**Background**

Harbour authorities, dam owners and water utilities inspect quay walls, intakes and gates with small remotely operated underwater vehicles. They need an electric underwater arm for these vehicles, to take samples, clear debris and turn valves. They buy by tender and keep equipment for many years, so they expect repair by exchange of parts. It is a premium product: reliability and mass count for more than price.

**Goals**

- Six rotary axes and a jaw drive, with 0.9 m reach.
- Lift 10 kg at full reach, in air as well as in water.
- Base, forearm and hand turn without end. Each bend covers at least 160°.
- Each rotary axis reaches 120°/s with an empty hand.
- Jaws open to 180 mm, shut within 3 s and squeeze with 200 N at the tips.
- If power fails, the jaws keep their hold and the arm does not fall freely.
- The hand can be changed on deck with hand tools, and there is an electric outlet for other tools.
- A failed joint can be exchanged without scrapping its neighbours.

**Constraints**

- Sea water to 300 m, sealed to IP68 at that depth.
- No hydraulic oil, and no outside cables that can snag.
- Mass in air at most 8.2 kg, with the mounting.
- Supply from the vehicle: 24 to 36 V, 150 W lasting, 9 A at peak, fused at the surface. Data by Ethernet and RS-485.
- The vehicle offers an upright face with four M6 screws on 60 × 60 mm and two 5 mm dowels, 40 mm apart on the line of the upper screws. The fixed foot may be 100 mm wide.
- 120 arms a year.
- The maker is a general precision engineering firm with machining, sheet cutting, welding, printing and an assembly room. It can call on foundries, moulders, platers, electronics assemblers and catalogue suppliers.

---

## What 10 kg at 0.9 m asks of each joint

The links are 290 mm from shoulder to elbow, 198 mm from elbow to wrist and 350 mm from wrist to jaw tips. The shoulder stands 46 mm beside the base axis. Straight out, that gives 46 + 290 + 198 + 350 = 884 mm.

I take the load 320 mm from the wrist axis, in air. I estimate the links beyond the shoulder at 6.8 kg, which adds 27 N m there and 10 N m at the elbow.

| Joint | Needed | Drive gives, lasting / peak |
|---|---|---|
| Shoulder | 98 N × 0.808 m + 27 = 106 N m | 64 / 120 N m |
| Elbow | 98 N × 0.518 m + 10 = 61 N m | 48 / 70 N m |
| Wrist bend | 98 N × 0.320 m + 4 = 35 N m | 48 / 70 N m |
| Forearm roll, wrist bent square | 98 N × 0.361 m + 4 = 39 N m | 48 / 70 N m |

With the forearm rolled half round the arm stretches 19 mm further; the shoulder then needs about 109 N m and the elbow 63.

The base carries no weight in torque while the vehicle is level. If the vehicle lies on its side it needs about 117 N m, so it gets the shoulder's drive. The peak of 120 N m is only 3% more, so this case must be worked out again with the brakes' mass. The hand's roll has a shorter motor and gives 27 N m lasting, 56 at peak.

The shoulder and elbow lift the full load on peak torque only. Gears with a lasting rating of 109 N m would need larger drums, and mass is already the hardest target. So full lifts stay short, and the buyer must be asked whether 30 s will do.

## Choices that shape the arm

| Question | Chosen | Alternative, and why it loses |
|---|---|---|
| Keeping out 30 bar | Dry housings | Fluid-filled, pressure-balanced housings have thinner walls, but normally hold oil, which a damaged seal lets into the water |
| Gearing | One strain-wave stage, 160:1 or 120:1 | Planetary stages of 10:1 need three in a row for 160:1; 5 arcmin of play would move the tips 1.3 mm |
| Bend axis | Beside the tubes, 41 or 46 mm off | On the centreline, the tubes meet long before they are folded |
| Jaw motor | Behind the hand's roll joint, with a rod through it | In the hand, it needs a third slip ring, and every exchanged hand carries a motor |
| Power failure | Shorted motor windings, and a brake on every motor but the base's (not in the model yet) | Shorted windings alone save length and mass, but let a loaded arm sink |
| Housing metal | Aluminium 6061-T6 | Titanium could be 0.83 times as thick for equal buckling strength, but would weigh 1.36 times as much |
| Making the housings | Bar and billet | At 120 a year castings hardly repay patterns, and a pore is a leak at 30 bar |

## One drive in two sizes

Base and shoulder use a 90 mm drum, the other four rotary joints an 80 mm one, which tapers to 76 mm at the hand. Each drive is a cartridge that slides into its housing from the front. A threaded lock ring carries the seal and output bearing, and clamps the drive case against an inner rib. Six 3 mm pins stop the case from turning.

A frameless motor runs on a hollow spindle, so wires pass through the middle. At the shoulder it must give 109 / (160 × 0.75) = 0.91 N m. At the board's limit of 11 A it gives 1.08 N m.

The sea pushes on each large hub with π/4 × 65² mm² × 3 MPa = 10 kN. A crossed roller bearing, 60 × 76 × 8 mm, takes this and the bending. I estimate its static safety at 1.6 at the base.

The pilots that centre the gear are drawn with only 0.01 mm of clearance. They are gauged to H6 and h5, which allow up to 0.03 mm at 70 mm across, and so cost more care than the other turned fits.

## Walls against 300 m of water

The drums' motor chambers have 2 mm walls: 3 MPa × 45 / 2 = 68 MPa, against some 240 MPa at yield. The flat caps are loaded harder: 5.2 mm thick and held at a radius of 34 mm, they see 1.24 × 3 MPa × 34² / 5.2² = 159 MPa, and the notches of their spanner holes have still to be worked out. The upper arm is a cone with walls of 1.8 to 2.4 mm. Buckling governs it. Taken as 1.8 mm thick and 88 mm across all over, it collapses at about 6 MPa, twice the sea's pressure.

Modules meet in a spigot with an O-ring. A collar with right-hand and left-hand threads draws them together, and unevenly spaced pins let them fit one way only.

## Jaws that hold without power

A roller screw, 8 mm with 0.25 mm lead, pulls a 9 mm rod that shuts both jaws through links. Its lead angle is 0.57°, and I estimate its friction angle at 0.76°, so it should lock itself.

The grip is weakest with the jaws shut or a few degrees open. At the 2950 N peak pull each jaw gets 1475 N × 26 mm / 138 mm = 278 N at its tip when shut, and some 272 N at 7° open, before friction in the bushes. The rod travels 25 mm, which takes 2.5 s at 10 mm/s.

## Pieces, materials and processes

| Pieces | Material | Process, and what it asks |
|---|---|---|
| Base, bend housings, knuckles | 6061-T6 | Milled from billet, bores turned; round pocket corners |
| Tubes, barrels, flanges, collars, caps, lock rings | 6061-T6 | Turned; reliefs behind threads |
| Drive cases | 6061-T6 | Turned, then milled |
| Hubs, bearing nuts, spindles, sleeves, jaw-drive parts | 7075-T6 | Turned and milled; ground seal tracks |
| Jaws, jaw carrier, crosshead | 6061-T6 | Milled |
| Links | 6061-T6 | Laser-cut, reamed |
| Push rod, link pins, rod washer | Stainless 316 | Turned from bar |
| Clamp rings | Stainless 304 | Laser-cut |
| Seam rings | Acetal | Turned |
| Outside panels | Polycarbonate film | Laser-cut, bonded |
| Boards and their pads | FR4, silicone | Bought to drawing |

Wet aluminium is hard anodised. Threads and seats are masked; the wet ones then get a thin sealed coat and insulating paste, because stainless steel touches some of them. Motors, brakes, gears, bearings, encoders, seals, slip rings and connectors are bought.

## Wires through turning joints

One loose bundle, 4 mm thick and 3.5 mm beyond the main board, carries supply and data from board to board. Slip rings in the base and forearm allow endless turning. At the bends the wires twist a quarter turn either way. The hand's roll needs no slip ring, since only the rod passes through it. A socket on the wrist feeds other tools.

## Building and repairing it

1. Put seal and bearing into the lock ring, fit the hub, then screw on the driven link and the gear's cup.
2. Mesh the rigid ring, slide in the motor, then fit pad and board.
3. Slide the cartridge into its housing and tighten the lock ring with a four-key yoke. Plug the wires through the rear opening at the base and the bends, and beforehand at the other joints. At a bend, close the cap.
4. Join the modules from the base outward. A strap wrench turns the collars.
5. Fit the hand, close the base's cap, bond the panels, then draw a vacuum at the base's test port.

For a repair, one or two collars free a module. To change the hand, undo the rod's end screw and the fluted tool collar.

## Check against the brief

- **Six axes, jaw drive, 0.9 m reach:** met. It is 884 mm straight, and 903 mm with the forearm rolled half round and elbow and wrist slightly bent: 46 + 290 + √(198² + 82²) + √(350² + 41²).
- **10 kg at full reach:** to be tested. The shoulder has 120 N m against 109, for at most 30 s by estimate. About 4.5 kg can be held without end while the vehicle is level. Thermistors guard the windings. The brakes are in none of these sums, and each 10 mm that they add between elbow and hand costs 98 N × 0.01 m = 1 N m at elbow and shoulder. The elbow already needs 63 of its 70 N m, so both joints must be worked out again once the brakes are chosen.
- **Endless turning and 160° bends:** met, if the vehicle's face ends no more than 95 mm above the foot's underside. The shoulder drum reaches over 90 mm from the base axis and would strike a taller face, which stands at 68 mm. The brief doesn't give the face's height, so the buyer must be asked for it. The bends allow 180°, but the arm's own links stop some poses earlier, and the controller must keep them apart.
- **120°/s, empty:** missed on 24 V; to be tested on 36 V, where I expect it. The motors that fall short need a winding 36 / 24 = 1.5 times as fast, and boards, leads and plugs that can feed it 1.5 times the current. A full lift at that speed would take 109 N m × 2.1 rad/s = 229 W, so loaded lifts run slower.
- **Jaws:** opening met, 210 mm for the 180 asked. Closing time and 200 N are to be tested; I expect 2.5 s and at most 272 N at the weakest place.
- **Power failure:** missed. The grip depends on a small margin in friction angle, so the jaw motor needs a spring-applied brake. The loaded arm does not stand still, but sinks at an estimated 12°/s. On deck that can crush fingers, and a hand that rolls under its load can loosen the jaws' screw, so shoulder, elbow, wrist bend and both rolls need such brakes too. Their size and their place in the drives are still to be worked out. Without help from friction they must hold at least 109 / 160 = 0.68 N m at the shoulder's motor, 63 / 120 = 0.53 N m at the elbow's and 2950 N × 0.25 mm / 2π = 0.12 N m at the jaws'. The model below has neither the brakes nor the new windings with their stronger boards, leads and plugs, and both hold up its release.
- **300 m, IP68:** to be tested in a pressure vessel.
- **No oil or outside cables:** met on the arm itself; the gears are greased and all its wires run inside. The vehicle's own cable leaves the foot 15 mm under the turning shoulder, so its path must be laid out with the vehicle's maker.
- **Mass 8.2 kg:** missed. The estimate is 9.4 kg, 15% over, and the brakes come on top. I know no cheap cure, so the buyer must be asked: the extra mass, or a lighter load that smaller drives can lift?
- **Supply and data:** to be tested; the controller must hold the total, with the coils that keep the brakes open, to 150 W lasting and 9 A at peak.
- **Vehicle face and 100 mm width:** met; the foot has four M6 threads on 60 × 60 mm and two 5 mm dowel holes, 40 mm apart in line with the upper threads, and is 90 mm wide.
- **Exchange of hand and joints, tool outlet:** met by the couplings and the wrist's socket; times are to be tested.
- **Cost, and shop hours for 120 a year:** not costed.

There is no sacrificial anode, so scratched anodising needs prompt repair. Bare spots can pit where stainless steel is near, so an anode on the foot must be worked out before release.

design.py (build123d, millimetres) builds the pieces and their assembly, and ends with product, the parts list, where each made piece names the folder of its shop programs. Its other words: bodies: what moves as one, the first standing still; joins: how the copies of a body hold; joints: a tree, each at 0 in the pose drawn; stops: copies that meet at the end of a range; loops: pins that close a linkage; couples: gears, screws, belts and cables; cables: drawn only; order: each copy with the way it comes from, and how far; show: about six seconds of the product at work; stands: false if it is held, hung or bolted down; mounted: what a wall, door or bench holds; yearly: how many are made in a year; spec: the ratings, loads, sizes and flows of such a product; drives: what moves each axis; tools: tool points with their payload. Part 1 of 3:

FILE: design.py
"""Electric underwater arm: six rotary axes and a jaw drive, 0.9 m reach, 10 kg, dry inside to 300 m."""
import math
from collections import defaultdict
from dataclasses import dataclass
from functools import cache

from build123d import *


# ---------------------------------------------------------------- links and pose
SHOULDER_HEIGHT, UPPER_ARM, FOREARM = 143, 290, 198
BASE_TURN, SHOULDER_BEND, ELBOW_BEND, FOREARM_ROLL, WRIST_BEND, WRIST_ROLL = 52, 18, 120.5, 46.5, 85.5, 118.5
JAW_OPEN, JAW_WIDEST = 19, 44.2  # degrees from shut; at the widest the tips stand 210 apart


@dataclass(frozen=True)
class Size:
    """One of the two sizes of joint. Diameters are named for the small one and grow with the radius."""
    name: str
    radius: float
    back: float  # closed end of the drum, from the middle of the tube
    hub: float  # the hub's face, from the middle of the tube
    gear: tuple  # strain-wave set: catalogue size, ratio, grams of its three parts
    gear_back: float  # the rigid ring's rear face, from the hub's face
    ring_width: float
    cup_d: float
    boss_d: float
    boss_bore: float
    cup_screws: tuple  # count, pitch circle
    ring_circle: float
    keys: int
    hub_circle: float
    pilot_d: float
    tunnel: float  # the cable tunnel's angle from the neck
    bus: float  # the bundle of wires that passes the joint

    @property
    def rib(self):  # the shoulder on which the drive case rests, from the hub's face
        return self.gear_back + 3

    def d(self, small):
        return small + 2 * (self.radius - 40)

    @property
    def offset(self):  # a bend axis lies beside the tube
        return self.radius + 1

    @property
    def neck(self):  # from a bend axis to the shoulder of its neck
        return self.radius + 4

    @property
    def bend(self):  # the bundle's least radius
        return 3 * self.bus

    @property
    def tunnel_d(self):
        return self.bus + 1


SMALL = Size("small", 40, 38, 29, (17, 120, 68, 21, 61), 29, 6.5, 43.2, 27.2, 10, (6, 19), 54, 3, 36, 26, 32, 3.5)
LARGE = Size("large", 45, 44, 33, (20, 160, 112, 30, 98), 31.5, 7.5, 50.7, 32, 16, (8, 24), 62, 6, 44, 31, 40, 4)

# ---------------------------------------------------------------- skin
EDGE_R, BACK_R, BLEND_R, RECESS_R, HUMP_R, HUMP_EDGE_R = 3, 5, 5, 4, 20, 2.5
RAMP_SINK, HUMP_TOP, SWEEP_GAP, TOE = 0.6, 17, 1, 0.95
RAMPS = {"shoulder housing": 43, "shoulder knuckle": 38, "bend housing": 39, "elbow knuckle": 43, "wrist knuckle": 43}
BASE_SEAM, ELBOW_SEAM, WRIST_NECK, TOOL_SEAM = 72, 97, 87, 182
BRACKET_WIDTH, BRACKET_BACK, BRACKET_PLATE, BRACKET_WEB = 80, 68, 8, 30
RECESS, EAR_TOP, EAR_R, EAR_BLEND, BRACKET_EDGE_R = (10, 61), 83, 5, 5, 1.5
SIDE_HOLES = (3, (8, 75), 6)  # in both edges of the bracket's plate: d, heights, deep
MOUNT_HOLES = [(y, z) for y in (-30, 30) for z in (5, 65)]  # M6, tapped 10.5 deep
MOUNT_DOWELS = (5, [(-20, 65), (20, 65)], 7)  # for the vehicle's ISO 2338 pins: d, y and z, deep
BACK_POCKET = (18, 44, 5, 26, 36)  # two in the bracket's back: wide, high, deep, middle y and z
FOOT_POCKET = (78, ((52, 70), (63, 46)), 6.5)  # under the bracket's foot: from this diameter to each x and width, deep
PORT_POCKET, PORT_Z, VENT_X = (24, 9.5, 14), 23, 48  # the pocket opens upward between the ears: wide, from this height, deep
CONNECTOR, CONNECTOR_SPIGOT, CONNECTOR_SCREWS = (22, 13), (12, 2.5), (15, 10, 8.5)  # square, high; d, long; pitch, seat, tapped
LOCK_SLOTS = (8, 3, 70.2, 1.3)  # in the rim of each joint's lock ring: count, wide, down to this diameter, corner radius
PANEL_T, PANEL_GLUE, PANEL_ANGLE, PANEL_R = 0.5, 0.05, 116.5, 4
CHAMFER, FIT = 0.4, 0.03  # lead-in on every turned edge; clearance of a spigot, off the shaft
COATED_FIT, BOND = 0.1, 0.02  # clearance of a spigot between hard-anodised faces; play of a bonded seat or pin
GEAR_FIT = 0.01  # clearance of the pilots that centre a gear's three parts, which must run true within 0.02: they are gauged to H6 and h5
BALL_PRESS = 0.01  # interference of a ball bearing's turning ring
BUSH_PRESS, BUSH_PLAY = 0.06, 0.07  # a polymer bush's interference, by which its bore closes; the play that is then left on its pin

# ---------------------------------------------------------------- couplings between modules
COLLAR, SEAM_RING, COLLAR_THREAD, PITCH = 17, 2.5, 75, 1
SPIGOT_D, SPIGOT_BORE, SPIGOT, SPIGOT_GROOVE, NOTCH_DEPTH, NOTCH_PAST = 69, 63.5, 8, 1.5, 3, 1.7
DOWEL_D, NECK_PIN, NECK_PIN_CIRCLE, NECK_PIN_ANGLES, NECK_PIN_SUNK = 3, 2.5, 66.2, (30, 135, 225, 330), 5  # uneven, so that a module fits one way only
CORD, GROOVE_W, GROOVE_DEPTH = 1.5, 2, 1.15  # O-rings, squeezed 23%
RELIEF, RELIEF_DEPTH, COLLAR_FLOAT = 1.7, 0.8, 0.2
COLLAR_END = COLLAR / 2 - COLLAR_FLOAT  # the mating faces meet before the collar meets a shoulder
MATE = SEAM_RING + COLLAR / 2  # from a neck's shoulder to the mating face
SHOULDER_GAP = COLLAR / 2 + 0.2  # from the mating face to a tube's shoulder
CAP_D, CAP_THREAD, CAP_T, CAP_FLOOR, CAP_RIM, CAP_BORE, CAP_HOLES = 69, 68, 4, 5.2, 9, 62.5, (4, 48, 2)
POCKET_D, NECK_WALL, SHANK_ROOM = 68, 2.5, 0.1
# Pockets in a neck: x from, x to, y from, y to, and the radius round the bend axis that they keep clear of
POCKETS = [(x0, x1, -50, 50, 41) for x0, x1 in ((10, 90), (20, 90), (26, 72), (29, 70), (32, 68), (35, 66), (38, 63))]
HOUSING_POCKETS = [(34, 65, -50, 50, 41), (36, 57, -16, 31, 36.3), (39, 50.5, -15.9, 30.9, 36.3), (20, 50.5, 9, 27, 0)]

# ---------------------------------------------------------------- drive cartridge, from the hub's face inward
SEAM, FRONT, NOSE_D, RECESS_D, TOOL_RING_D, RING_GAP = 7, 9.9, 70, 71, 75.6, 0.2
LAND_D, LAND_END, LOCK_THREAD, LOCK_END = 72.6, 13.7, 72, 19.5
SEAL, SEAL_AT, SEAL_GAP, SEAL_SQUEEZE, TRACK_END, TRACK_LEAD = (55, 62, 4), 0.8, 0.1, 0.4, 5.5, 1
ROLLER, ROLLER_AT = (50, 66, 8), 7.5
ROLLER_END = ROLLER_AT + ROLLER[2]
HUB_FLOOR, HUB_PILOT, HUB_END, HUB_BORE, HUB_SLEEVE, CUP_AT, CUP_BOSS = 4, 4, 18.5, 11, 45.2, 2.5, 3
SHIM_T, CLAMP_T, CUP_HOLE, RING_HOLES = 0.15, 1.5, 5.5, 16
HUB_ORING, HUB_SCREW_ANGLES, KEY, KEY_DEPTH = 47.6, range(30, 360, 60), (8, 4, 4), 2
NUT_PITCH, NUT_SLOTS = 0.75, (4, 3.2, 1)
CASE_D, CASE_STEP, CASE_REAR_D, CASE_FLAT, RIB_D, RIB, CHAMBER_D = 70, 20, 61, 27.5, 62, 5, 76
PIN_CIRCLE, PIN_ANGLES, KEY_PIN = 66.8, (45, 135, 185, 240, 300, 355), 14  # the pins enter the case 3.4 before the lock ring meets its thread
KEYWAY, KEYWAY_RELIEF = (3.2, 0.15), (4.3, 2.5)  # wide, and so far past the pin's axis; the relief in the case's nose passes the cutter's shank
KEYWAY_MOUTH = (4.8, 0.3)  # a 90 degree funnel where the pin enters: d, and so far outside the pin's axis
HEAD, HEAD_CARRIER, HEAD_GAP = (9, 6, 3), (20, 1), 1  # a motor's read head hangs under a carrier with round ends: long, thick
LEAD_SLOT, MOTOR_LEAD, LEAD_HOLE, LEAD_WAY, THERMISTOR = 4, 1.4, (21.6, -3, 5), 4.4, (-3, 22.5, 2)
LEAD_ARCH = (2.2, 2.6)  # a motor's leads never move, and are formed once: height over the board, radius
# From the rigid ring's rear face inward
STATOR, WINDING, WINDING_D, WINDING_ROOM, ROTOR = (37.6, 50), 4.2, 48, (35, 49), (30, 36.6)
CASE_END, CASE_BOSS, CASE_WALL, CASE_NECK, CASE_BORE, PLATE_T, PAD_T, BOARD_T = 24.6, 10.5, 1.3, (48.5, 3, 4.8), 50.2, 2, 0.5, 1.6
SKIRT_D, SKIRT_AT, SKIRT_LEAD, SKIRT_PLAY = 52, 10, 0.3, 0.06  # the skirt round the stator's iron; its play in the case is filled with thermal paste
BOARD_AT = CASE_END + PLATE_T + PAD_T
BOARD_TOP = BOARD_AT + BOARD_T
ROTOR_AT, SLEEVE_END, SLEEVE_CIRCLE, WAVE_W, WAVE_PILOT, WAVE_BORE = 4, 20, 25.5, 6.5, 2, 16
BALL, BALL_AT, BALL_SHOULDER = (12, 21, 5), (3.5, 14), 14.5
STACK_END, SLEEVE_BORE, SLEEVE_HOLLOW = BALL_AT[1] + BALL[2], BALL[1] - BALL_PRESS, (25.5, 1.2)  # hollow: d, and the shoulders that it leaves
CLIP, CLIP_LUGS, CLIP_ROOM = (11.5, 1.8, 1), (3.3, 3.2, 1.7, 2), 19  # DIN 471 12 x 1: d2, b, s; lugs: a, wide, d5, apart; d4
CLIP_SHIM = 0.5  # chosen to take up the rotor's end play; it keeps the clip's lugs off the bearing's outer ring
CLIP_AT, SPINDLE_NOSE = BALL_AT[0] - CLIP_SHIM - CLIP[2], 0.5
TUBE, TUBE_END, GRIP_AT = (7.5, 9.5), -26, CASE_END - 8
REAR_CIRCLE, PLATE_ANGLES, BOARD_ANGLES = 56.5, (0, 180), (35, 145, 230, 310)
NOTCH_W, NOTCH_Y, HEAD_Y, BOARD_BORE = 12, 17.5, 9.3, 17
MOTOR_RING, OUTPUT_RING = (23, 30, 1.5), (55, 58, 2.5)
TRACK_R, HEAD_AT = (MOTOR_RING[0] + MOTOR_RING[1]) / 4, SLEEVE_END + MOTOR_RING[2] + HEAD_GAP
BUS_PLUG, MOTOR_PLUG, SENSOR_PLUG, ENCODER_PLUG, TOOL_PLUG = (21.8, 6.6, 2), (16, 6.6, 2), (8.6, 3.9, 1.8), (6.2, 3.9, 1.8), (6, 2.9, 6.3)
# Middle and turn. Wires leave along +y, over bare board for a plug's length; the tool's leave upward
PLUGS = {"in": (0, 12.8, 0), "out": (-3.9, -15.3, 0), "main out": (0, -22, 0), "motor": (17.2, -12, 0), "sensor": (-8.4, 21.8, -90), "encoder": (-15.3, 19.3, 0),
         "tool": (3.6, -25.4, 0)}
FLANGE_T, FLANGE_WEB, SLIP_RING, SLIP_CIRCLE, SLIP_STUB, SLIP_HOSE = 10, 4.5, (12.4, 24, 32), 18, 5, (4.5, 8, 16)
BEND_CLOCK, BASE_CLOCK, ELBOW_CLOCK, WRIST_CLOCK, JAW_CLOCK = -55, -90, 70, 30, -70
TUNNEL_FROM, TUNNEL_LIFT, TUNNEL_SLOPE, CAP_WALL = 13, 2.1, 7.5, 3
MAIN_SEAT, MAIN_BORE = (68, 72), 49

# ---------------------------------------------------------------- jaw drive, from the wrist axis outward
JAW_CASE_END, JAW_STATOR_AT, JAW_WEB, JAW_BOARD_AT = 76, 79, (104, 108), 61
THRUST, THRUST_AT, THRUST_SHOULDER, JAW_NUT, PLUG_THREAD = (25, 37, 7), (70, 97), 28.5, (19, 26), 21
PRELOAD_THREAD, PRELOAD_RELIEF, PRELOAD_END = 38, (103, 104.5), 109  # relief: from, to
SCREW_D, SCREW_LEAD, SCREW_LENGTH, SCREW_STUB, CROSS_PIN = 8, 0.25, 66, (6, 14), 12
ROD_D, ROD_TAPPED, ROD_TENON, ROD_PIN, ROD_WASHER = 9, 12.5, (7.5, 2.5), (2.5, 8, (4.5, 10)), (13.5, 3.4)  # tenon: across its flats, long; pins: d, long, places
TENON_PAST = 0.3
GUARD_D, GUARD, COVER_BOSS = 15, (37, 67), (42, 62.2)
WRIST_HOLE, WEB_HOLES, WRIST_BAYS = (SMALL.tunnel_d, 28.1), (10, 51, 9), ((74.5, 130), 73.2)
SOCKET_Z, SOCKET_HEAD, SOCKET_THREAD = 35.5, (10, 3), (6, 0.5, 6.5)

# ---------------------------------------------------------------- hand, from the wrist axis outward
TOOL_D, TOOL_THREAD, TOOL_END, FLUTES = 75, 70, 200.5, (20, 11, 5, 0.6, 187)  # flutes: count, angle of the first, d, deep, from
TOOL_RIM, TOOL_BOSS, TOOL_DOWELS = (68, 191.5, 195), (48, 201), (4, 56, 4)  # dowels: d, circle, sunk
CARRIER_D, CARRIER_FLOOR, CARRIER_TOP, CARRIER_R = 64, 201.5, 214, 4
PIVOT, PIVOT_R, EARS, CARRIER_POCKET = (33.5, 210), 7.5, (12.3, 17.6), (31, 32.6)
BUSH, LINK_BUSH_D, PIN_D, EYE_R = (6, 8, 12, 1), 7, 6, 5.3
LINK_LENGTH, LINK_T, LINK_BOW, LINK_AT, CROSS_X, CROSS_NOSE = 33, 4, 2, 8, 7.5, (5.5, 17)
LUG_HALF, ROOT_HALF, PRONG_T, PRONGS = 7.8, 11.2, 6.5, {"wide": 31.5, "narrow": 22}
# A jaw as it stands when shut, from its pivot: x outward, z along the tool
JAW_PIN, JAW_KNEE, JAW_NOSE, JAW_BACK = (-27.8, 30.6), (-14, 18), (-33, 41), 21.5  # the back meets the web so far along it
WEB_HEEL, WEB_ANGLE, WEB_T, WEB_LENGTH, GAP_R = (-26, 51), 51, 7, 31, 4.2
TEETH_FROM, TEETH_MID, TIP_IN, TIP_OUT, PRONG_BACK = (-31, 60), (-28.5, 100), (-33.5, 138), (-28.6, 139.2), (-14.5, 108)
TEETH, TOOTH_PITCH, TOOTH_D = 15, 3.3, 2
JAW_POCKETS, JAW_POCKET_DEPTH = [(-17.5, 74, 13), (-19, 89, 11), (-21, 102, 8)], 2.5
LINK_ROOM, ARM_RIM, PRONG_EDGE_R = (-18, 38), 2.5, 1.5

UP = (Align.CENTER, Align.CENTER, Align.MIN)
DOWN = (Align.CENTER, Align.CENTER, Align.MAX)


def polar(d, angles):
    return [(d / 2 * math.cos(math.radians(a)), d / 2 * math.sin(math.radians(a))) for a in angles]


def spaced(count, d, start=0):
    return polar(d, [start + 360 * k / count for k in range(count)])


def jaw_pin(opening):
    """Where a jaw's link pin stands, and the crosshead's pins with it."""
    c, s = math.cos(math.radians(opening)), math.sin(math.radians(opening))
    x, z = PIVOT[0] + JAW_PIN[0] * c + JAW_PIN[1] * s, PIVOT[1] - JAW_PIN[0] * s + JAW_PIN[1] * c
    return x, z, z - math.sqrt(LINK_LENGTH**2 - (x - CROSS_X) ** 2)


CROSS_SHUT, CROSS_AT, CROSS_OPEN = (jaw_pin(a)[2] for a in (0, JAW_OPEN, JAW_WIDEST))
GLAND_TOP = CROSS_SHUT - EYE_R
ROD_LENGTH = GLAND_TOP + ROD_TENON[1] - JAW_WEB[0]


# ================================================================ turned outlines
def steps(z, *rows):
    """(diameter, up to z) rows from z on, as (radius, z) points. A pair of diameters makes a cone."""
    points = []
    for d, end in rows:
        first, last = d if isinstance(d, tuple) else (d, d)
        points += [p for p in ((first / 2, z), (last / 2, end)) if not points or math.dist(p, points[-1]) > 1e-6]
        z = end
    return points


def moved(points, way, z=0):
    """The same outline from z, running the other way if way is -1."""
    return [(r, z + way * h) for r, h in points][::way]


def broken(points, way, most=CHAMFER):
    """An outside (way 1) or a bore (way -1) with a chamfer on each edge that leads in from either end."""
    line = [(-1000, points[0][1]), *((way * r, z) for r, z in points), (-1000, points[-1][1])]
    out = []
    for k, (s, z) in enumerate(line[1:-1], 1):
        corner = [(s, z)]
        for side, passed in ((-1, line[:k]), (1, line[k + 1:])):
            (s0, z0), (s1, z1) = line[k + side], line[k - side]
            if s and abs(z0 - z) < 1e-6 and s > max(p[0] for p in passed) + 0.1 and abs(z1 - z) > 0.1 + 4 * abs(s1 - s):
                c = min(most, (s - s0) * 0.6, abs(z1 - z) / 3)
                corner = [(s - c, z), (s + (s1 - s) * c / abs(z1 - z), z - side * c)][::-side]
        out += corner
    return [(way * s, z) for s, z in out]


def section(outside, inside=None, most=CHAMFER):
    """Half the section of a turned piece. Without an outside, the room of a bore."""
    outer = broken(outside, 1, most) if outside else [p for p in broken(inside, -1) if p[0]]
    inner = broken(inside, -1, most) if outside and inside else [(0, outer[0][1]), (0, outer[-1][1])]
    with BuildSketch(Plane.XZ) as half:
        with BuildLine():
            Polyline(*outer, *inner[::-1], close=True)
        make_face()
    return half.sketch


def turned(outside, inside=None):
    with BuildPart() as piece:
        revolve(section(outside, inside), Axis.Z)
    return piece.part


def ring(bore, outside, width):
    with BuildPart() as piece:
        revolve(section(steps(0, (outside, width)), steps(0, (bore, width)), min(0.3, (outside - bore) / 8)), Axis.Z)
    return piece.part


def as_milled(room, r):
    """A pocket's outline with the round corners that a cutter leaves."""
    return offset(offset(room, -r, mode=Mode.PRIVATE), r, mode=Mode.PRIVATE)


def holes(points, d, z, depth):
    """Plain holes from z, up or down by depth."""
    with Locations(*[(x, y, z) for x, y in points]):
        Cylinder(d / 2, abs(depth), align=UP if depth > 0 else DOWN, mode=Mode.SUBTRACT)


def bored(points, d, z, depth):
    """Blind holes as bodies, to be cut from a piece in another frame."""
    return Compound([Solid.make_cylinder(d / 2, abs(depth), Plane((x, y, min(z, z + depth)))) for x, y in points])


def male_coupling(size):
    """A tube's end, from its shoulder at 0: left-hand thread, mating face, spigot with its O-ring groove."""
    thread, spigot, mate = size.d(COLLAR_THREAD), size.d(SPIGOT_D), SHOULDER_GAP
    return [(thread - 2 * RELIEF_DEPTH, RELIEF), (thread, mate), (spigot - COATED_FIT, mate + SPIGOT_GROOVE),
            (spigot - 2 * GROOVE_DEPTH, mate + SPIGOT_GROOVE + GROOVE_W), (spigot - COATED_FIT, mate + SPIGOT)]


def tube_end(size, way, shoulder):
    return moved(steps(0, *male_coupling(size)), way, shoulder)


def neck_outline(size, shoulder):
    """A neck's end: seat of the seam ring, right-hand thread, and the bore for the spigot."""
    thread, mate = size.d(COLLAR_THREAD), shoulder + MATE
    outside = steps(shoulder - 1, (size.d(80), shoulder), (thread, shoulder + 1), (thread - 2 * RELIEF_DEPTH, shoulder + 1 + RELIEF), (thread, mate))
    return outside, steps(mate - SPIGOT - 1.5, (0, mate - SPIGOT - 0.3), (size.d(SPIGOT_D), mate))


def socket_rows(size, relief=CHAMBER_D - 0.5):
    """The bore that takes a cartridge: O-ring land, thread, relief, seat, rib."""
    return [(size.d(LAND_D), LAND_END + 0.2), (size.d(LOCK_THREAD), LOCK_END + 0.5), (size.d(relief), size.rib - 7),
            (size.d(CASE_D), size.rib), (size.d(RIB_D), size.rib + RIB)]


def capped_bore(size, end):
    return steps(FRONT, *socket_rows(size), (size.d(CHAMBER_D), end - CAP_RIM), (CAP_THREAD, end - CAP_T), (CAP_D, end))


def key_pins(size, clock):
    return polar(size.d(PIN_CIRCLE), [a + clock for a in PIN_ANGLES])


def key_circle(size):
    return size.pilot_d + 3 + KEY[0]


def keyways(size, z):
    with BuildPart() as room:
        with BuildSketch(Plane.XY.offset(z)):
            with PolarLocations(key_circle(size) / 2, size.keys):
                SlotOverall(KEY[0] + 0.1, KEY[1] + FIT)
        extrude(amount=KEY_DEPTH + 0.1)
    return room.part


def hub_screws(size):
    return polar(size.hub_circle, HUB_SCREW_ANGLES)


def hub_seat(size, depth):
    """Tapped holes and keyways of a piece that a hub drives."""
    return Compound([bored(hub_screws(size), 4, 0, -depth), keyways(size, -KEY_DEPTH - 0.1)])


def drum_frame(size):
    """A bend's cartridge: its z runs along the drum, from the hub's face to the closed end."""
    return Pos(0, -size.hub, 0) * Rot(-90, 0, 0)


def roll_frame(seam, x=0):
    return Pos(x, 0, seam + SEAM) * Rot(180, 0, 0)


# ================================================================ bend housings and knuckles
# The drum lies along y, the knuckle on its -y side. The neck stands at x = offset: down on a housing, up on a knuckle.
def ramp_outline(size, angle, way, length):
    r, c, s = size.radius - RAMP_SINK, math.cos(math.radians(angle)), math.sin(math.radians(angle))
    far = size.offset + size.radius + 5
    with BuildSketch(Plane.XZ) as outline:
        with BuildLine():
            Polyline((-r, 0), (-r, way * (length + 20)), (far, way * (length + 20)), (far, way * (far * c - r) / s), (r * c, -way * r * s))
            ThreePointArc((r * c, -way * r * s), (0, -way * r), (-r, 0))
        make_face()
    return outline.sketch


def sweep_room(size, way, y):
    """What the other half of the joint needs to swing through: all but the hump of the neck."""
    with BuildSketch(Plane.XZ.offset(-y)) as hump:
        with Locations((0, way * (HUMP_TOP + 100))):
            Rectangle(300, 200)
        Circle(size.radius + SWEEP_GAP, mode=Mode.SUBTRACT)
        fillet(hump.vertices().filter_by(lambda v: 0 < v.X < 100), HUMP_R)
        if way > 0:  # a knuckle loses the toe of its blend, so that the joint folds flat
            with Locations((TOE, 0)):
                Rectangle(200, 500, align=(Align.MAX, Align.CENTER), mode=Mode.SUBTRACT)
    with BuildSketch(Plane.XZ.offset(-y)) as room:
        Rectangle(280, 280)
    return room.sketch - hump.sketch


def bend_body(size, name, way, shoulder, back, back_r):
    """Drum and neck, blended, with the neck's threaded end."""
    mate = shoulder + MATE
    with BuildPart() as neck:
        with Locations((size.offset, 0, way * mate)):
            Cylinder(size.radius, mate + size.radius + 5, align=DOWN if way > 0 else UP)
        extrude(ramp_outline(size, RAMPS[name], way, mate), amount=size.radius + 5, both=True, mode=Mode.INTERSECT)
        fillet(neck.edges().filter_by(lambda e: e.geom_type != GeomType.LINE and abs(way * e.center().Z - mate) > 1), EDGE_R)
    with BuildPart() as body:
        with BuildSketch(Plane.XZ.offset(-back)):
            Circle(size.radius)
        extrude(amount=back + size.offset)
        fillet(body.edges().filter_by(GeomType.CIRCLE).sort_by(Axis.Y)[0], EDGE_R)
        fillet(body.edges().filter_by(GeomType.CIRCLE).sort_by(Axis.Y)[-1], back_r)
        add(neck.part)
        fillet(body.edges(Select.NEW), BLEND_R)
    return body.part


def hump_edges(part, size, way, y):
    """The rim of a hump, beyond the plane y."""
    def on_wall(p):
        clear = size.radius + SWEEP_GAP
        x = math.sqrt((clear + HUMP_R) ** 2 - (HUMP_TOP + HUMP_R) ** 2)
        return min(abs(math.hypot(p.X, p.Z) - clear), abs(way * p.Z - HUMP_TOP), abs(math.hypot(p.X - x, way * p.Z - HUMP_TOP - HUMP_R) - HUMP_R)) < 1e-3
    rim = part.edges().filter_by(lambda e: all(on_wall(e @ t) for t in (0.2, 0.5, 0.8)) and way * ((e @ 0.5).Y - y) > 0.5)
    return rim.filter_by(lambda e: e.geom_type != GeomType.LINE)


@cache
def housing_skin(size, name):
    front = FRONT - size.hub
    with BuildPart() as skin:
        add(bend_body(size, name, -1, size.neck, size.back, BACK_R))
        extrude(sweep_room(size, -1, front), amount=40, mode=Mode.SUBTRACT)
        fillet(hump_edges(skin.part, size, -1, front), HUMP_EDGE_R)
    return skin.part


@cache
def knuckle_skin(size, name, shoulder):
    with BuildPart() as skin:
        add(bend_body(size, name, 1, shoulder, size.offset, EDGE_R))
        extrude(sweep_room(size, 1, SEAM - size.hub), amount=-80, mode=Mode.SUBTRACT)  # the hump's rim stays square
    return skin.part


def neck_pockets(size, name):
    """(outline, floor) of the stepped pockets that lighten a neck and lead its cable."""
    grow, housing, long = size.radius - 40, name.endswith("housing"), name in ("elbow knuckle", "wrist knuckle")
    c, s = math.cos(math.radians(RAMPS[name])), math.sin(math.radians(RAMPS[name]))
    rim, corner = (RIB_D / 2 - 0.5, 8.5) if long else (size.d(POCKET_D) / 2, 5.5)
    pockets, ramp = [], size.radius - RAMP_SINK - NECK_WALL - 0.5
    for k, (x0, x1, y0, y1, clear) in enumerate(POCKETS + HOUSING_POCKETS * housing):
        x0, x1 = x0 + grow, x1 + 1.5 * grow
        under_ramp = (min(x1, size.offset + rim) * c - ramp) / s
        floor = math.ceil(max(math.sqrt(max((clear + grow + NECK_WALL) ** 2 - x0**2, 0)), under_ramp, 2))
        if k < len(POCKETS):  # these reach on to the ramp's wall
            x1 = max(x1, math.floor((ramp + floor * s) / c))
        with BuildSketch() as outline:
            with Locations((size.offset, 0)):
                Circle(rim - k * SHANK_ROOM)
            with Locations((x0, y0 - grow / 2)):
                Rectangle(x1 - x0, y1 - y0 + 1.5 * grow, align=(Align.MIN, Align.MIN), mode=Mode.INTERSECT)
            if not long:
                with Locations(*[(size.offset + x, y) for x, y in neck_pins(size)]):
                    Circle(NECK_PIN + k * SHANK_ROOM, mode=Mode.SUBTRACT)
        pockets.append((as_milled(outline.sketch, corner), floor))
    return pockets


def neck_pins(size):
    return polar(size.d(NECK_PIN_CIRCLE), NECK_PIN_ANGLES)


def neck_end(size, way, shoulder):
    """What the lathe takes off a neck, and the holes for its pins."""
    outside, inside = neck_outline(size, shoulder)
    with BuildPart() as room:
        with Locations((0, 0, way * shoulder)):
            Cylinder(size.radius + 1, MATE + 1, align=UP if way > 0 else DOWN)
        revolve(section(moved(outside, way), moved(inside, way)), Axis.Z, mode=Mode.SUBTRACT)
        add(bored(neck_pins(size), NECK_PIN + BOND, way * (shoulder + MATE - SPIGOT - 0.3), -way * NECK_PIN_SUNK))
    return room.part


def make_housing(size, name):
    with BuildPart() as housing:
        add(housing_skin(size, name))
        add(drum_frame(size) * turned(None, capped_bore(size, size.hub + size.back)), mode=Mode.SUBTRACT)
        add(drum_frame(size) * bored([(0, 0)], CAP_D + 2 * CHAMFER, size.hub + size.back, 5), mode=Mode.SUBTRACT)
        add(drum_frame(size) * bored(key_pins(size, BEND_CLOCK), DOWEL_D + BOND, size.rib, RIB), mode=Mode.SUBTRACT)
        add(Pos(size.offset, 0) * neck_end(size, -1, size.neck), mode=Mode.SUBTRACT)
        for outline, floor in neck_pockets(size, name):
            extrude(Pos(0, 0, -floor) * outline, amount=size.neck + MATE - floor, dir=(0, 0, -1), mode=Mode.SUBTRACT)
    return housing.part


def make_shoulder_housing():
    return make_housing(LARGE, "shoulder housing")


def make_bend_housing():
    return make_housing(SMALL, "bend housing")


def tunnel(size, r):
    """A point of the cable tunnel, r from the bend axis."""
    a, rise = math.radians(size.tunnel), math.tan(math.radians(TUNNEL_SLOPE))
    return Vector(r * math.sin(a), -size.offset + CAP_WALL + TUNNEL_LIFT + (r - TUNNEL_FROM) * rise, r * math.cos(a))


TUNNEL_SPAN = (TUNNEL_FROM - 3, 65)


def knuckle(size, name, shoulder):
    """A knuckle with its seat for the hub; the neck's inside follows."""
    with BuildPart() as piece:
        add(knuckle_skin(size, name, shoulder))
        seat = steps(size.hub - size.offset + CAP_WALL, (size.pilot_d, 0), (size.d(RECESS_D), SEAM))
        add(drum_frame(size) * turned(None, [(0, seat[0][1] - 1), (0, seat[0][1]), *seat]), mode=Mode.SUBTRACT)
        add(drum_frame(size) * hub_seat(size, 8.5), mode=Mode.SUBTRACT)
        start, end = (tunnel(size, r) for r in TUNNEL_SPAN)
        add(Solid.make_cylinder(size.tunnel_d / 2, (end - start).length, Plane(start, z_dir=end - start)), mode=Mode.SUBTRACT)
        for outline, floor in neck_pockets(size, name):
            extrude(Pos(0, 0, floor) * outline, amount=shoulder + MATE - floor, dir=(0, 0, 1), mode=Mode.SUBTRACT)
    return piece.part


def make_shoulder_knuckle():
    with BuildPart() as piece:
        add(knuckle(LARGE, "shoulder knuckle", LARGE.neck))
        add(Pos(LARGE.offset, 0) * neck_end(LARGE, 1, LARGE.neck), mode=Mode.SUBTRACT)
    return piece.part


KNUCKLE_FLOOR = SMALL.neck + 0.5
ELBOW_END = ELBOW_SEAM + SEAM - FRONT


def elbow_bore():
    hub = ELBOW_SEAM + SEAM
    return moved(steps(FRONT, *socket_rows(SMALL), (CHAMBER_D, hub - KNUCKLE_FLOOR), (0, hub - KNUCKLE_FLOOR + 1)), -1, hub)


def make_elbow_knuckle():
    with BuildPart() as piece:
        add(knuckle(SMALL, "elbow knuckle", ELBOW_END - MATE))
        add(Pos(SMALL.offset, 0) * turned(None, elbow_bore()), mode=Mode.SUBTRACT)
        add(roll_frame(ELBOW_SEAM, SMALL.offset) * bored(key_pins(SMALL, ELBOW_CLOCK), DOWEL_D + BOND, SMALL.rib, RIB), mode=Mode.SUBTRACT)
    return piece.part


def wrist_chamber():
    floor = WRIST_NECK + MATE - SPIGOT - 0.3
    return steps(KNUCKLE_FLOOR - 1, (0, KNUCKLE_FLOOR), (CHAMBER_D, floor - NECK_PIN_SUNK), (RIB_D, floor), (SPIGOT_D, WRIST_NECK + MATE))


SOCKET_FACE = SMALL.radius - SOCKET_HEAD[1] - 0.4


def make_wrist_knuckle():
    with BuildPart() as piece:
        add(knuckle(SMALL, "wrist knuckle", WRIST_NECK))
        add(Pos(SMALL.offset, 0) * neck_end(SMALL, 1, WRIST_NECK), mode=Mode.SUBTRACT)
        add(Pos(SMALL.offset, 0) * turned(None, wrist_chamber()), mode=Mode.SUBTRACT)
        with Locations(Plane((SMALL.offset, SOCKET_FACE, SOCKET_Z), z_dir=(0, 1, 0))):  # port of the tool socket
            Cylinder(SOCKET_HEAD[0] / 2 + 0.2, 5, align=UP, mode=Mode.SUBTRACT)
            Cylinder(SOCKET_THREAD[0] / 2, 10, align=DOWN, mode=Mode.SUBTRACT)
    return piece.part


# ================================================================ base, tubes and couplings
BASE_TOP = BASE_SEAM + SEAM - FRONT
PORT_FACE = BRACKET_BACK - PORT_POCKET[2]


@cache
def base_skin():
    inner, half = BRACKET_BACK - BRACKET_PLATE, BRACKET_WIDTH / 2
    with BuildPart() as recess:
        with BuildSketch(Plane.XY.offset(RECESS[0])):
            with Locations((5, BRACKET_WEB / 2)):
                Rectangle(inner - 5, 45, align=(Align.MIN, Align.MIN))
            Circle(LARGE.radius, mode=Mode.SUBTRACT)
        extrude(amount=RECESS[1] - RECESS[0])
        fillet(recess.edges(), RECESS_R)
    with BuildPart() as base:
        with BuildSketch() as plan:
            Circle(LARGE.radius)
            Rectangle(BRACKET_BACK, 2 * half, align=(Align.MIN, Align.CENTER))
            fillet(plan.vertices().filter_by(lambda v: 0 < v.X < 30), 10)
            fillet(plan.vertices().group_by(Axis.X)[-1], 1)
        extrude(amount=EAR_TOP)
        with BuildSketch(Plane.XZ) as shelf:
            with Locations((inner, BASE_TOP)):
                Rectangle(200, 30, align=(Align.MAX, Align.MIN))
            fillet(shelf.vertices(), EAR_BLEND)
        extrude(amount=100, both=True, mode=Mode.SUBTRACT)
        rim = base.edges().filter_by(lambda e: e.center().Z > BASE_TOP - 0.1 and e.center().X < inner + 0.1)
        across = rim.filter_by(Axis.Y).sort_by(Axis.Z)
        fillet(rim - across[:-1], BRACKET_EDGE_R)
        add(recess.part, mode=Mode.SUBTRACT)
        add(recess.part.mirror(Plane.XZ), mode=Mode.SUBTRACT)
    return base.part


def back_pockets():
    wide, high, _, y, z = BACK_POCKET
    with BuildSketch() as pockets:
        with Locations((-y, z), (y, z)):
            RectangleRounded(wide, high, 6)
    return pockets.sketch


def foot_pocket():
    d, bays, _ = FOOT_POCKET
    with BuildSketch() as pocket:
        for x, wide in bays:
            Rectangle(x, wide, align=(Align.MIN, Align.CENTER))
        Circle(d / 2, mode=Mode.SUBTRACT)
    return as_milled(pocket.sketch, 4.2)


def port_pocket():
    """The connector lies under the mounting face, and its cable leaves between the ears."""
    wide, bottom, _ = PORT_POCKET
    with BuildSketch() as pocket:
        with Locations((0, bottom)):
            RectangleRounded(wide, EAR_TOP, 6, align=(Align.CENTER, Align.MIN))
        with Locations((0, EAR_TOP)):
            Rectangle(100, 30, align=(Align.CENTER, Align.MIN))
        fillet(pocket.vertices().filter_by(lambda v: abs(v.X) < wide and abs(v.Y - EAR_TOP) < 0.1), EAR_R)
    return pocket.sketch


def connector_screws(z=0):
    half = CONNECTOR_SCREWS[0] / 2
    return [(a, z + b) for a in (-half, half) for b in (-half, half)]


def side_holes():
    return [(BRACKET_BACK - BRACKET_PLATE / 2, z) for z in SIDE_HOLES[1]]


def make_base():
    with BuildPart() as base:
        add(base_skin())
        add(roll_frame(BASE_SEAM) * turned(None, capped_bore(LARGE, BASE_SEAM + SEAM)), mode=Mode.SUBTRACT)
        add(roll_frame(BASE_SEAM) * bored(key_pins(LARGE, BASE_CLOCK), DOWEL_D + BOND, LARGE.rib, RIB), mode=Mode.SUBTRACT)
        extrude(Plane.YZ.offset(BRACKET_BACK) * port_pocket(), amount=-PORT_POCKET[2], mode=Mode.SUBTRACT)
        extrude(Plane.YZ.offset(BRACKET_BACK) * back_pockets(), amount=-BACK_POCKET[2], mode=Mode.SUBTRACT)
        extrude(foot_pocket(), amount=FOOT_POCKET[2], dir=(0, 0, 1), mode=Mode.SUBTRACT)
        for points, d, x, depth in ((MOUNT_HOLES, 6, BRACKET_BACK, 12), (MOUNT_DOWELS[1], MOUNT_DOWELS[0], BRACKET_BACK, MOUNT_DOWELS[2]),
                                    ([(0, PORT_Z)], CONNECTOR_SPIGOT[0], PORT_FACE, 17), (connector_screws(PORT_Z), 3, PORT_FACE, CONNECTOR_SCREWS[2])):
            add(Plane.YZ * bored(points, d, x, -depth), mode=Mode.SUBTRACT)
        holes([(VENT_X, 0)], 6, 0, PORT_Z)  # the vacuum port opens into the connector's
        for side in (1, -1):
            add(Plane.XZ * bored(side_holes(), SIDE_HOLES[0], side * BRACKET_WIDTH / 2, -side * SIDE_HOLES[2]), mode=Mode.SUBTRACT)
    return base.part


def cap_outline():
    outside = steps(0, (CAP_D - COATED_FIT, 1), (CAP_D - 2 * GROOVE_DEPTH, 1 + GROOVE_W), (CAP_D - COATED_FIT, CAP_T),
                    (CAP_THREAD - 2 * RELIEF_DEPTH, CAP_T + RELIEF), (CAP_THREAD, CAP_RIM))
    return outside, steps(0, (0, CAP_FLOOR), (CAP_BORE, CAP_RIM))


def make_cap():
    with BuildPart() as cap:
        revolve(section(*cap_outline()), Axis.Z)
        holes(spaced(2, CAP_HOLES[1]), CAP_HOLES[0], 0, CAP_HOLES[2])  # for the pin spanner
    return cap.part


def collar_outline(size):
    thread = size.d(COLLAR_THREAD)
    return steps(-COLLAR_END, (size.d(80), COLLAR_END)), steps(-COLLAR_END, (thread, -RELIEF), (thread + 0.4, RELIEF), (thread, COLLAR_END))


def make_collar(size):
    """Right-hand thread toward the neck, left-hand toward the tube: it draws both together, and a strap wrench turns it."""
    return turned(*collar_outline(size))


def seam_ring_outline(size):
    return steps(0, (size.d(80), SEAM_RING)), steps(0, (size.d(COLLAR_THREAD) + 0.1, SEAM_RING))


def make_seam_ring(size):
    return turned(*seam_ring_outline(size))


def spigot_notches(size, mate, way):
    """Keyways in a spigot's end, for the pins of the neck."""
    with BuildPart() as room:
        with BuildSketch(Plane.XY.offset(mate + way * SPIGOT)):
            for angle in NECK_PIN_ANGLES:
                with Locations(Rot(0, 0, angle) * Pos(size.d(NECK_PIN_CIRCLE) / 2 - NOTCH_PAST + 3.5, 0)):
                    SlotOverall(7, NECK_PIN + 0.1)
        extrude(amount=-way * NOTCH_DEPTH)
    return room.part


def flange_bore(size, seam):
    """Recess for the lock ring, seat of the hub's pilot and bore for the slip ring."""
    return (size.d(RECESS_D), seam + SEAM), (size.pilot_d, seam + SEAM + HUB_PILOT + 0.5), (SLIP_RING[0] + 0.1, seam + SEAM + FLANGE_T)


def flange_trough(size):
    """Lightens a flange outside the hub's screws."""
    with BuildSketch() as trough:
        Circle(size.d(SPIGOT_BORE - 0.5) / 2)
        Circle(size.hub_circle / 2 + 4.5, mode=Mode.SUBTRACT)
    return trough.sketch


TURRET_MATE = SHOULDER_HEIGHT - LARGE.neck - MATE


def turret_flange_outline():
    shoulder = TURRET_MATE - SHOULDER_GAP
    return steps(BASE_SEAM, (LARGE.d(80), shoulder)) + tube_end(LARGE, 1, shoulder), steps(BASE_SEAM, *flange_bore(LARGE, BASE_SEAM), (LARGE.d(SPIGOT_BORE), TURRET_MATE + SPIGOT))


def make_turret_flange():
    with BuildPart() as flange:
        revolve(section(*turret_flange_outline()), Axis.Z)
        add(roll_frame(BASE_SEAM) * hub_seat(LARGE, FLANGE_T), mode=Mode.SUBTRACT)
        holes(spaced(2, SLIP_CIRCLE), 2.5, BASE_SEAM + SEAM, FLANGE_T)
        add(spigot_notches(LARGE, TURRET_MATE, 1), mode=Mode.SUBTRACT)
        extrude(Pos(0, 0, BASE_SEAM + SEAM + FLANGE_WEB) * flange_trough(LARGE), amount=FLANGE_T - FLANGE_WEB, mode=Mode.SUBTRACT)
    return flange.part


UPPER_MATES = (LARGE.neck + MATE, UPPER_ARM - SMALL.neck - MATE)
FOREARM_MATE, WRIST_MATE = FOREARM - SMALL.neck - MATE, WRIST_NECK + MATE
WRIST_END = TOOL_SEAM + SEAM - FRONT
# The tubes' outsides: z and diameter at both ends. Then the orange panels on them: from, to, angle of the first one
UPPER_CONE = (UPPER_MATES[0] + SHOULDER_GAP, 88.6, UPPER_MATES[1] - SHOULDER_GAP, 79.4)
FOREARM_CONE = (ELBOW_SEAM, 79.2, FOREARM_MATE - SHOULDER_GAP, 79.2)
WRIST_CONE = (WRIST_MATE + SHOULDER_GAP, 80, WRIST_END, TOOL_RING_D)
PANELS = {"upper arm": (UPPER_CONE, 69.5, 225.5, 30), "forearm": (FOREARM_CONE, 98, 133.5, -30), "wrist": (WRIST_CONE, 122, 178.5, 0)}


def cone(z0, d0, z1, d1):
    return steps(z0, ((d0, d1), z1))


def upper_tube_outline():
    z0, d0, z1, d1 = UPPER_CONE
    outside = tube_end(LARGE, -1, z0) + cone(*UPPER_CONE) + tube_end(SMALL, 1, z1)
    bays = [(round(d0 - 3.6 - k * (d0 - d1) / 8, 1), round(z0 + k * (z1 - z0) / 8 - 2.5 * (k == 8))) for k in range(1, 9)]  # walls of 1.8 to 2.4
    return outside, steps(outside[0][1], (LARGE.d(SPIGOT_BORE), MAIN_SEAT[0]), (MAIN_BORE, MAIN_SEAT[1]), *bays, (SPIGOT_BORE, outside[-1][1]))


def make_upper_tube():
    with BuildPart() as tube:
        revolve(section(*upper_tube_outline()), Axis.Z)
        holes(polar(REAR_CIRCLE, [-a for a in BOARD_ANGLES]), 2.5, MAIN_SEAT[0], MAIN_SEAT[1] - MAIN_SEAT[0])
        add(spigot_notches(LARGE, UPPER_MATES[0], -1), mode=Mode.SUBTRACT)
        add(spigot_notches(SMALL, UPPER_MATES[1], 1), mode=Mode.SUBTRACT)
    return tube.part


def forearm_barrel_outline():
    outside = cone(*FOREARM_CONE) + tube_end(SMALL, 1, FOREARM_CONE[2])
    return outside, steps(ELBOW_SEAM, *flange_bore(SMALL, ELBOW_SEAM), (CHAMBER_D - 1, FOREARM_CONE[2] - 2.5), (SPIGOT_BORE, outside[-1][1]))


def make_forearm_barrel():
    with BuildPart() as barrel:
        revolve(section(*forearm_barrel_outline()), Axis.Z)
        add(roll_frame(ELBOW_SEAM) * hub_seat(SMALL, FLANGE_T), mode=Mode.SUBTRACT)
        holes(spaced(2, SLIP_CIRCLE), 2.5, ELBOW_SEAM + SEAM, FLANGE_T)
        add(spigot_notches(SMALL, FOREARM_MATE, 1), mode=Mode.SUBTRACT)
        extrude(Pos(0, 0, ELBOW_SEAM + SEAM + FLANGE_WEB) * flange_trough(SMALL), amount=FLANGE_T - FLANGE_WEB, mode=Mode.SUBTRACT)
    return barrel.part


JAW_FRAME = Pos(0, 0, JAW_CASE_END) * Rot(180, 0, 0) * Rot(0, 0, JAW_CLOCK)  # z points back from the jaw motor's case


def wrist_barrel_outline():
    hub, end = TOOL_SEAM + SEAM, tube_end(SMALL, -1, WRIST_CONE[0])
    outside = steps(JAW_CASE_END, (CASE_REAR_D, end[0][1])) + end + cone(*WRIST_CONE)
    motor = steps(JAW_CASE_END, (STATOR[1], JAW_STATOR_AT + WINDING + 8), (WINDING_ROOM[1], THRUST_AT[1] - 0.5), (THRUST[1] + BOND, PRELOAD_RELIEF[0]),
                  (PRELOAD_THREAD + 0.4, PRELOAD_RELIEF[1]), (PRELOAD_THREAD, JAW_WEB[1]), (CASE_D - 2, JAW_WEB[1] + 2))
    (wide, step_at), narrow = WRIST_BAYS
    return outside, motor + moved(steps(FRONT, *socket_rows(SMALL, LAND_D), (narrow, hub - step_at), (wide, hub - JAW_WEB[1] - 2)), -1, hub)


def web_holes():
    """They lighten the wall between jaw motor and wrist drive, clear of the bus."""
    return polar(WEB_HOLES[1], range(135, 410, 45))


def make_wrist_barrel():
    """Housing of the wrist roll; its rear end is the case of the jaw motor."""
    with BuildPart() as barrel:
        revolve(section(*wrist_barrel_outline()), Axis.Z)
        add(roll_frame(TOOL_SEAM) * bored(key_pins(SMALL, WRIST_CLOCK), DOWEL_D + BOND, SMALL.rib, RIB), mode=Mode.SUBTRACT)
        add(spigot_notches(SMALL, WRIST_MATE, -1), mode=Mode.SUBTRACT)
        add(JAW_FRAME * bored(polar(REAR_CIRCLE, PLATE_ANGLES + BOARD_ANGLES), 2.5, 0, -8), mode=Mode.SUBTRACT)
        add(JAW_FRAME * bored([(0, WRIST_HOLE[1])], WRIST_HOLE[0], 0, JAW_CASE_END - JAW_WEB[1] - 1), mode=Mode.SUBTRACT)
        add(JAW_FRAME * bored(web_holes(), WEB_HOLES[0], JAW_CASE_END - JAW_WEB[1], WEB_HOLES[2]), mode=Mode.SUBTRACT)
        with Locations(JAW_FRAME * Pos(0, CASE_FLAT, 0)):
            Box(40, 10, WRIST_MATE - SPIGOT - JAW_CASE_END - 0.5, align=(Align.CENTER, Align.MIN, Align.MAX), mode=Mode.SUBTRACT)
    return barrel.part


def panel_radii(name):
    (z0, d0, z1, d1), start, end, _ = PANELS[name]
    return [((d0 + (d1 - d0) * (z - z0) / (z1 - z0)) / 2 + PANEL_GLUE, z) for z in (start, end)]


def make_panel(name):
    inner = panel_radii(name)
    with BuildPart() as panel:
        with BuildSketch(Plane.XZ.rotated((0, 0, -PANEL_ANGLE / 2))):
            Polygon(*inner, *[(r + PANEL_T, z) for r, z in inner[::-1]], align=None)
        revolve(axis=Axis.Z, revolution_arc=PANEL_ANGLE)
        fillet(panel.edges().filter_by(lambda e: e.length < 1), PANEL_R)
    return panel.part


# ================================================================ drive cartridge
def lock_ring_outline(size, rim):
    d, groove, heel, gap = size.d, FRONT + 0.8, SEAL_AT + SEAL[2], size.d(SEAL[0]) + 2 * SEAL_GAP
    outside = steps(0.5, (d(NOSE_D), SEAM + RING_GAP), (rim, FRONT - RING_GAP), (d(LAND_D) - COATED_FIT, groove), (d(LAND_D) - 2 * GROOVE_DEPTH, groove + GROOVE_W),
                    (d(LAND_D) - COATED_FIT, LAND_END), (d(LOCK_THREAD) - 2 * RELIEF_DEPTH, LAND_END + RELIEF), (d(LOCK_THREAD), LOCK_END))
    # The edge behind the seal's heel is barely broken, so that the sea can't press the seal into the gap
    return outside, steps(0.5, (d(SEAL[1]), heel), ((gap + 0.2, gap), heel + 0.1), (gap, ROLLER_AT - 1), (d(ROLLER[1]) - 6, ROLLER_AT), (d(ROLLER[1]), LOCK_END))


def lock_slots(size):
    count, width, root, corner = LOCK_SLOTS
    with BuildSketch() as slots:
        with PolarLocations(size.d(root) / 2, count, start_angle=180 / count):
            RectangleRounded(9, width, corner, align=(Align.MIN, Align.CENTER))
    return slots.sketch


def make_lock_ring(size, rim):
    """Carries seal and output bearing, and clamps the cartridge into its housing. Its rim is flush with the skin, and too thin for a hook spanner.
    It is set with a yoke that lies round 150 degrees of the rim and has four hardened keys, which slide into four slots; a bend's necks leave 198 free.
    125 N m on the large joints give 7.6 kN and 82 MPa on a flank; the small ones take 80 N m, the tool's 35."""
    with BuildPart() as piece:
        revolve(section(*lock_ring_outline(size, rim)), Axis.Z)
        extrude(Pos(0, 0, SEAM) * lock_slots(size), amount=FRONT - SEAM, dir=(0, 0, 1), mode=Mode.SUBTRACT)
    return piece.part


def hub_outline(size, stock=0):
    """The seal runs on a ground and polished track, and a cone leads its lip up to it. stock: what the lathe leaves on the track."""
    seat, track = size.d(ROLLER[0]), size.d(SEAL[0])
    cone_from = TRACK_END - stock * (ROLLER_AT - TRACK_END) / TRACK_LEAD
    outside = steps(-HUB_PILOT, (size.pilot_d - FIT, 0), (track + 2 * stock, cone_from), ((track + 2 * stock, track - 2 * TRACK_LEAD), ROLLER_AT),
                    (seat, ROLLER_END - 1.2), (seat - 1.2, ROLLER_END + 0.1), (seat, HUB_END))
    return outside, steps(-HUB_PILOT, (HUB_BORE, CUP_AT - SHIM_T), (size.boss_d + GEAR_FIT, HUB_FLOOR), (size.d(HUB_SLEEVE), HUB_END))


def make_hub(size):
    with BuildPart() as hub:
        revolve(section(*hub_outline(size)), Axis.Z)
        holes(spaced(*size.cup_screws), 5, CUP_AT, -CUP_AT - HUB_PILOT)
        with Locations(*[(x, y, HUB_FLOOR) for x, y in hub_screws(size)]):
            CounterSinkHole(4.5 / 2, 4.5, HUB_FLOOR, 90)
        add(keyways(size, 0), mode=Mode.SUBTRACT)
        with BuildSketch():
            Circle(size.d(HUB_ORING) / 2 + GROOVE_W + 0.1)
            Circle(size.d(HUB_ORING) / 2, mode=Mode.SUBTRACT)
        extrude(amount=GROOVE_DEPTH, mode=Mode.SUBTRACT)
    return hub.part


def cup_plate(size):
    """Outline of the shim under the flexspline's boss, and of the ring over it."""
    with BuildSketch() as plate:
        Circle(size.boss_d / 2 - 0.1)
        Circle(max(size.boss_bore, HUB_BORE) / 2, mode=Mode.SUBTRACT)
        with PolarLocations(size.cup_screws[1] / 2, size.cup_screws[0]):
            Circle(CUP_HOLE / 2 - 0.1, mode=Mode.SUBTRACT)
    return plate.sketch


def make_clamp_ring(size):
    """Keeps the screws' heads off the flexspline's thin floor."""
    with BuildPart() as clamp:
        extrude(cup_plate(size), amount=CLAMP_T)
    return clamp.part


def nut_outline(size):
    return steps(ROLLER_END, (size.d(OUTPUT_RING[0]) - 0.05, HUB_END)), steps(ROLLER_END, (size.d(ROLLER[0]), HUB_END))


def make_bearing_nut(size):
    count, width, depth = NUT_SLOTS
    with BuildPart() as nut:
        revolve(section(*nut_outline(size)), Axis.Z)
        with PolarLocations(size.d(ROLLER[0]) / 2, count):
            with Locations((0, 0, HUB_END)):
                Box(10, width, depth, align=DOWN, mode=Mode.SUBTRACT)
    return nut.part

def case_outline(size):
    back, ring_d = size.gear_back, size.d(60)
    outside = steps(ROLLER_END, (size.d(ROLLER[1]) - 2 * GEAR_FIT, CASE_STEP), (size.d(CASE_D) - 2 * FIT, size.rib), (max(CASE_REAR_D, size.ring_circle + 5), back + CASE_END))
    neck = [(CASE_NECK[0], back + CASE_NECK[1]), ((CASE_NECK[0], CASE_BORE), back + CASE_NECK[2])] if size is SMALL else []  # a wall for the ring's screws
    seat = [(CASE_BORE, back + SKIRT_AT - 2.1), ((CASE_BORE, SKIRT_D), back + SKIRT_AT - 0.1), (SKIRT_D, back + CASE_END)]
    return outside, steps(ROLLER_END, (ring_d + 1, back - size.ring_width), (ring_d + GEAR_FIT, back), *neck, *seat)


def ring_screws(size):
    """All of the rigid ring's holes but the one over the leads' way."""
    return spaced(RING_HOLES, size.ring_circle, 90)[1:]


def case_scallops():
    """All round the motor but a thin wall and the ribs for the rear screws."""
    with BuildSketch() as room:
        Circle(45)
        Circle(SKIRT_D / 2 + CASE_WALL, mode=Mode.SUBTRACT)
        for angle in PLATE_ANGLES + BOARD_ANGLES:
            with Locations(Rot(0, 0, angle) * Pos(REAR_CIRCLE / 2 - 2, 0)):
                SlotOverall(10, 5.5, mode=Mode.SUBTRACT)
    return as_milled(room.sketch, 3.2)


def case_keyways(size, width, past):
    with BuildSketch() as slots:
        for angle in PIN_ANGLES:
            with Locations(Rot(0, 0, angle) * Pos(size.d(PIN_CIRCLE) / 2 - width / 2 - past + 4, 0)):
                SlotOverall(8, width)
    return slots.sketch


def keyway_mouths(size):
    return polar(size.d(PIN_CIRCLE) + 2 * KEYWAY_MOUTH[1], PIN_ANGLES)


def make_case(size):
    """Centres the rigid ring and the motor, whose wave generator passes its bore; leads run along its flat. The lock ring clamps it on the housing's rib,
    and six keyways with 0.1 to each side stop it on the pins there. The driven link turns it through the gear until their funnels find the pins."""
    back = size.gear_back
    with BuildPart() as case:
        revolve(section(*case_outline(size)), Axis.Z)
        holes(ring_screws(size), 3, back, 8)
        holes(polar(REAR_CIRCLE, PLATE_ANGLES + BOARD_ANGLES), 2.5, back + CASE_END, -8)
        extrude(Pos(0, 0, ROLLER_END) * case_keyways(size, *KEYWAY), amount=size.rib - ROLLER_END, dir=(0, 0, 1), mode=Mode.SUBTRACT)
        extrude(Pos(0, 0, ROLLER_END) * case_keyways(size, *KEYWAY_RELIEF), amount=CASE_STEP - ROLLER_END, dir=(0, 0, 1), mode=Mode.SUBTRACT)
        with Locations(*[(x, y, size.rib) for x, y in keyway_mouths(size)]):
            Cone(0, KEYWAY_MOUTH[0] / 2, KEYWAY_MOUTH[0] / 2, align=DOWN, mode=Mode.SUBTRACT)
        with Locations((0, size.d(56) / 2, ROLLER_END)):
            Box(HEAD[0] + 0.1, 10, HEAD[1] + 0.5, align=(Align.CENTER, Align.MIN, Align.MIN), mode=Mode.SUBTRACT)
        with BuildSketch(Plane.XY.offset(ROLLER_END)):
            with Locations((0, size.d(56) / 2 + 5)):
                SlotOverall(10, LEAD_SLOT + 0.2, rotation=90)
        extrude(amount=size.rib - ROLLER_END, mode=Mode.SUBTRACT)
        with Locations((0, size.d(2 * CASE_FLAT) / 2, size.rib)):
            Box(40, 10, CASE_END, align=(Align.CENTER, Align.MIN, Align.MIN), mode=Mode.SUBTRACT)
        extrude(Pos(0, 0, back + CASE_BOSS) * case_scallops(), amount=CASE_END, dir=(0, 0, 1), mode=Mode.SUBTRACT)
    return case.part


def sleeve_outline():
    """A spigot on its end centres the encoder's ring. It is hollowed between the bearings' shoulders."""
    end, first, shoulder, (hollow, lip) = SLEEVE_END + MOTOR_RING[2], BALL_AT[0] + BALL[2], BALL[1] - 2, SLEEVE_HOLLOW
    return (steps(0, (ROTOR[0] + 3, ROTOR_AT), (ROTOR[0] - FIT, SLEEVE_END), (MOTOR_RING[0] - BOND, end)),
            steps(0, (SLEEVE_BORE, first), (shoulder, first + lip), (hollow, BALL_AT[1] - lip), (shoulder, BALL_AT[1]), (SLEEVE_BORE, end)))


def make_rotor_sleeve():
    with BuildPart() as sleeve:
        revolve(section(*sleeve_outline()), Axis.Z)
        holes(spaced(4, SLEEVE_CIRCLE), 2.5, 0, 7.5)
    return sleeve.part


def spindle_outline(bore, stock=0):
    """Where wires pass, a tube leads them on through the gear; the push rod needs none. stock: what the lathe leaves on the bearings' seat, skirt and pilot."""
    seat, skirt, pilot = (d + 2 * stock for d in (BALL[0], SKIRT_D - SKIRT_PLAY, SKIRT_D - GEAR_FIT))
    tube = steps(TUBE_END, (TUBE[1], SPINDLE_NOSE)) if bore < TUBE[1] else []
    outside = tube + steps(SPINDLE_NOSE, (seat, CLIP_AT - 0.1), (CLIP[0], CLIP_AT + CLIP[2]), (seat, SKIRT_AT), (skirt, STACK_END),
                           (pilot, CASE_END), (CASE_REAR_D, CASE_END + PLATE_T))
    return outside, steps(outside[0][1], (bore, CASE_END - 1), ((bore, TUBE[0] + 3), CASE_END + PLATE_T))


# The rings inside the skirt, by their diameters and floor: the seat of the stator's iron, the encoder's room, and the winding's, 1.4 clear of the plate
SKIRT_ROOMS = ((BALL[0], STATOR[1], STACK_END), (BALL_SHOULDER, WINDING_ROOM[1], CASE_END - 1), (*WINDING_ROOM, CASE_END))


def rear_openings(notch_y):
    """The flat and the notch by which leads pass a rear plate, a pad or a board."""
    with BuildSketch() as openings:
        with Locations((0, CASE_FLAT)):
            Rectangle(40, 10, align=(Align.CENTER, Align.MIN))
        with Locations((0, notch_y)):
            RectangleRounded(NOTCH_W, 25, 2.2, align=(Align.CENTER, Align.MIN))
    return openings.sketch


def head_seat():
    """The recess across a notch that takes a read head's carrier: its walls put the head over the track, and its floor sets the air gap."""
    with BuildSketch() as seat:
        with Locations((0, TRACK_R)):
            SlotOverall(HEAD_CARRIER[0] + 0.1, HEAD[1] + 0.1)
    return seat.sketch
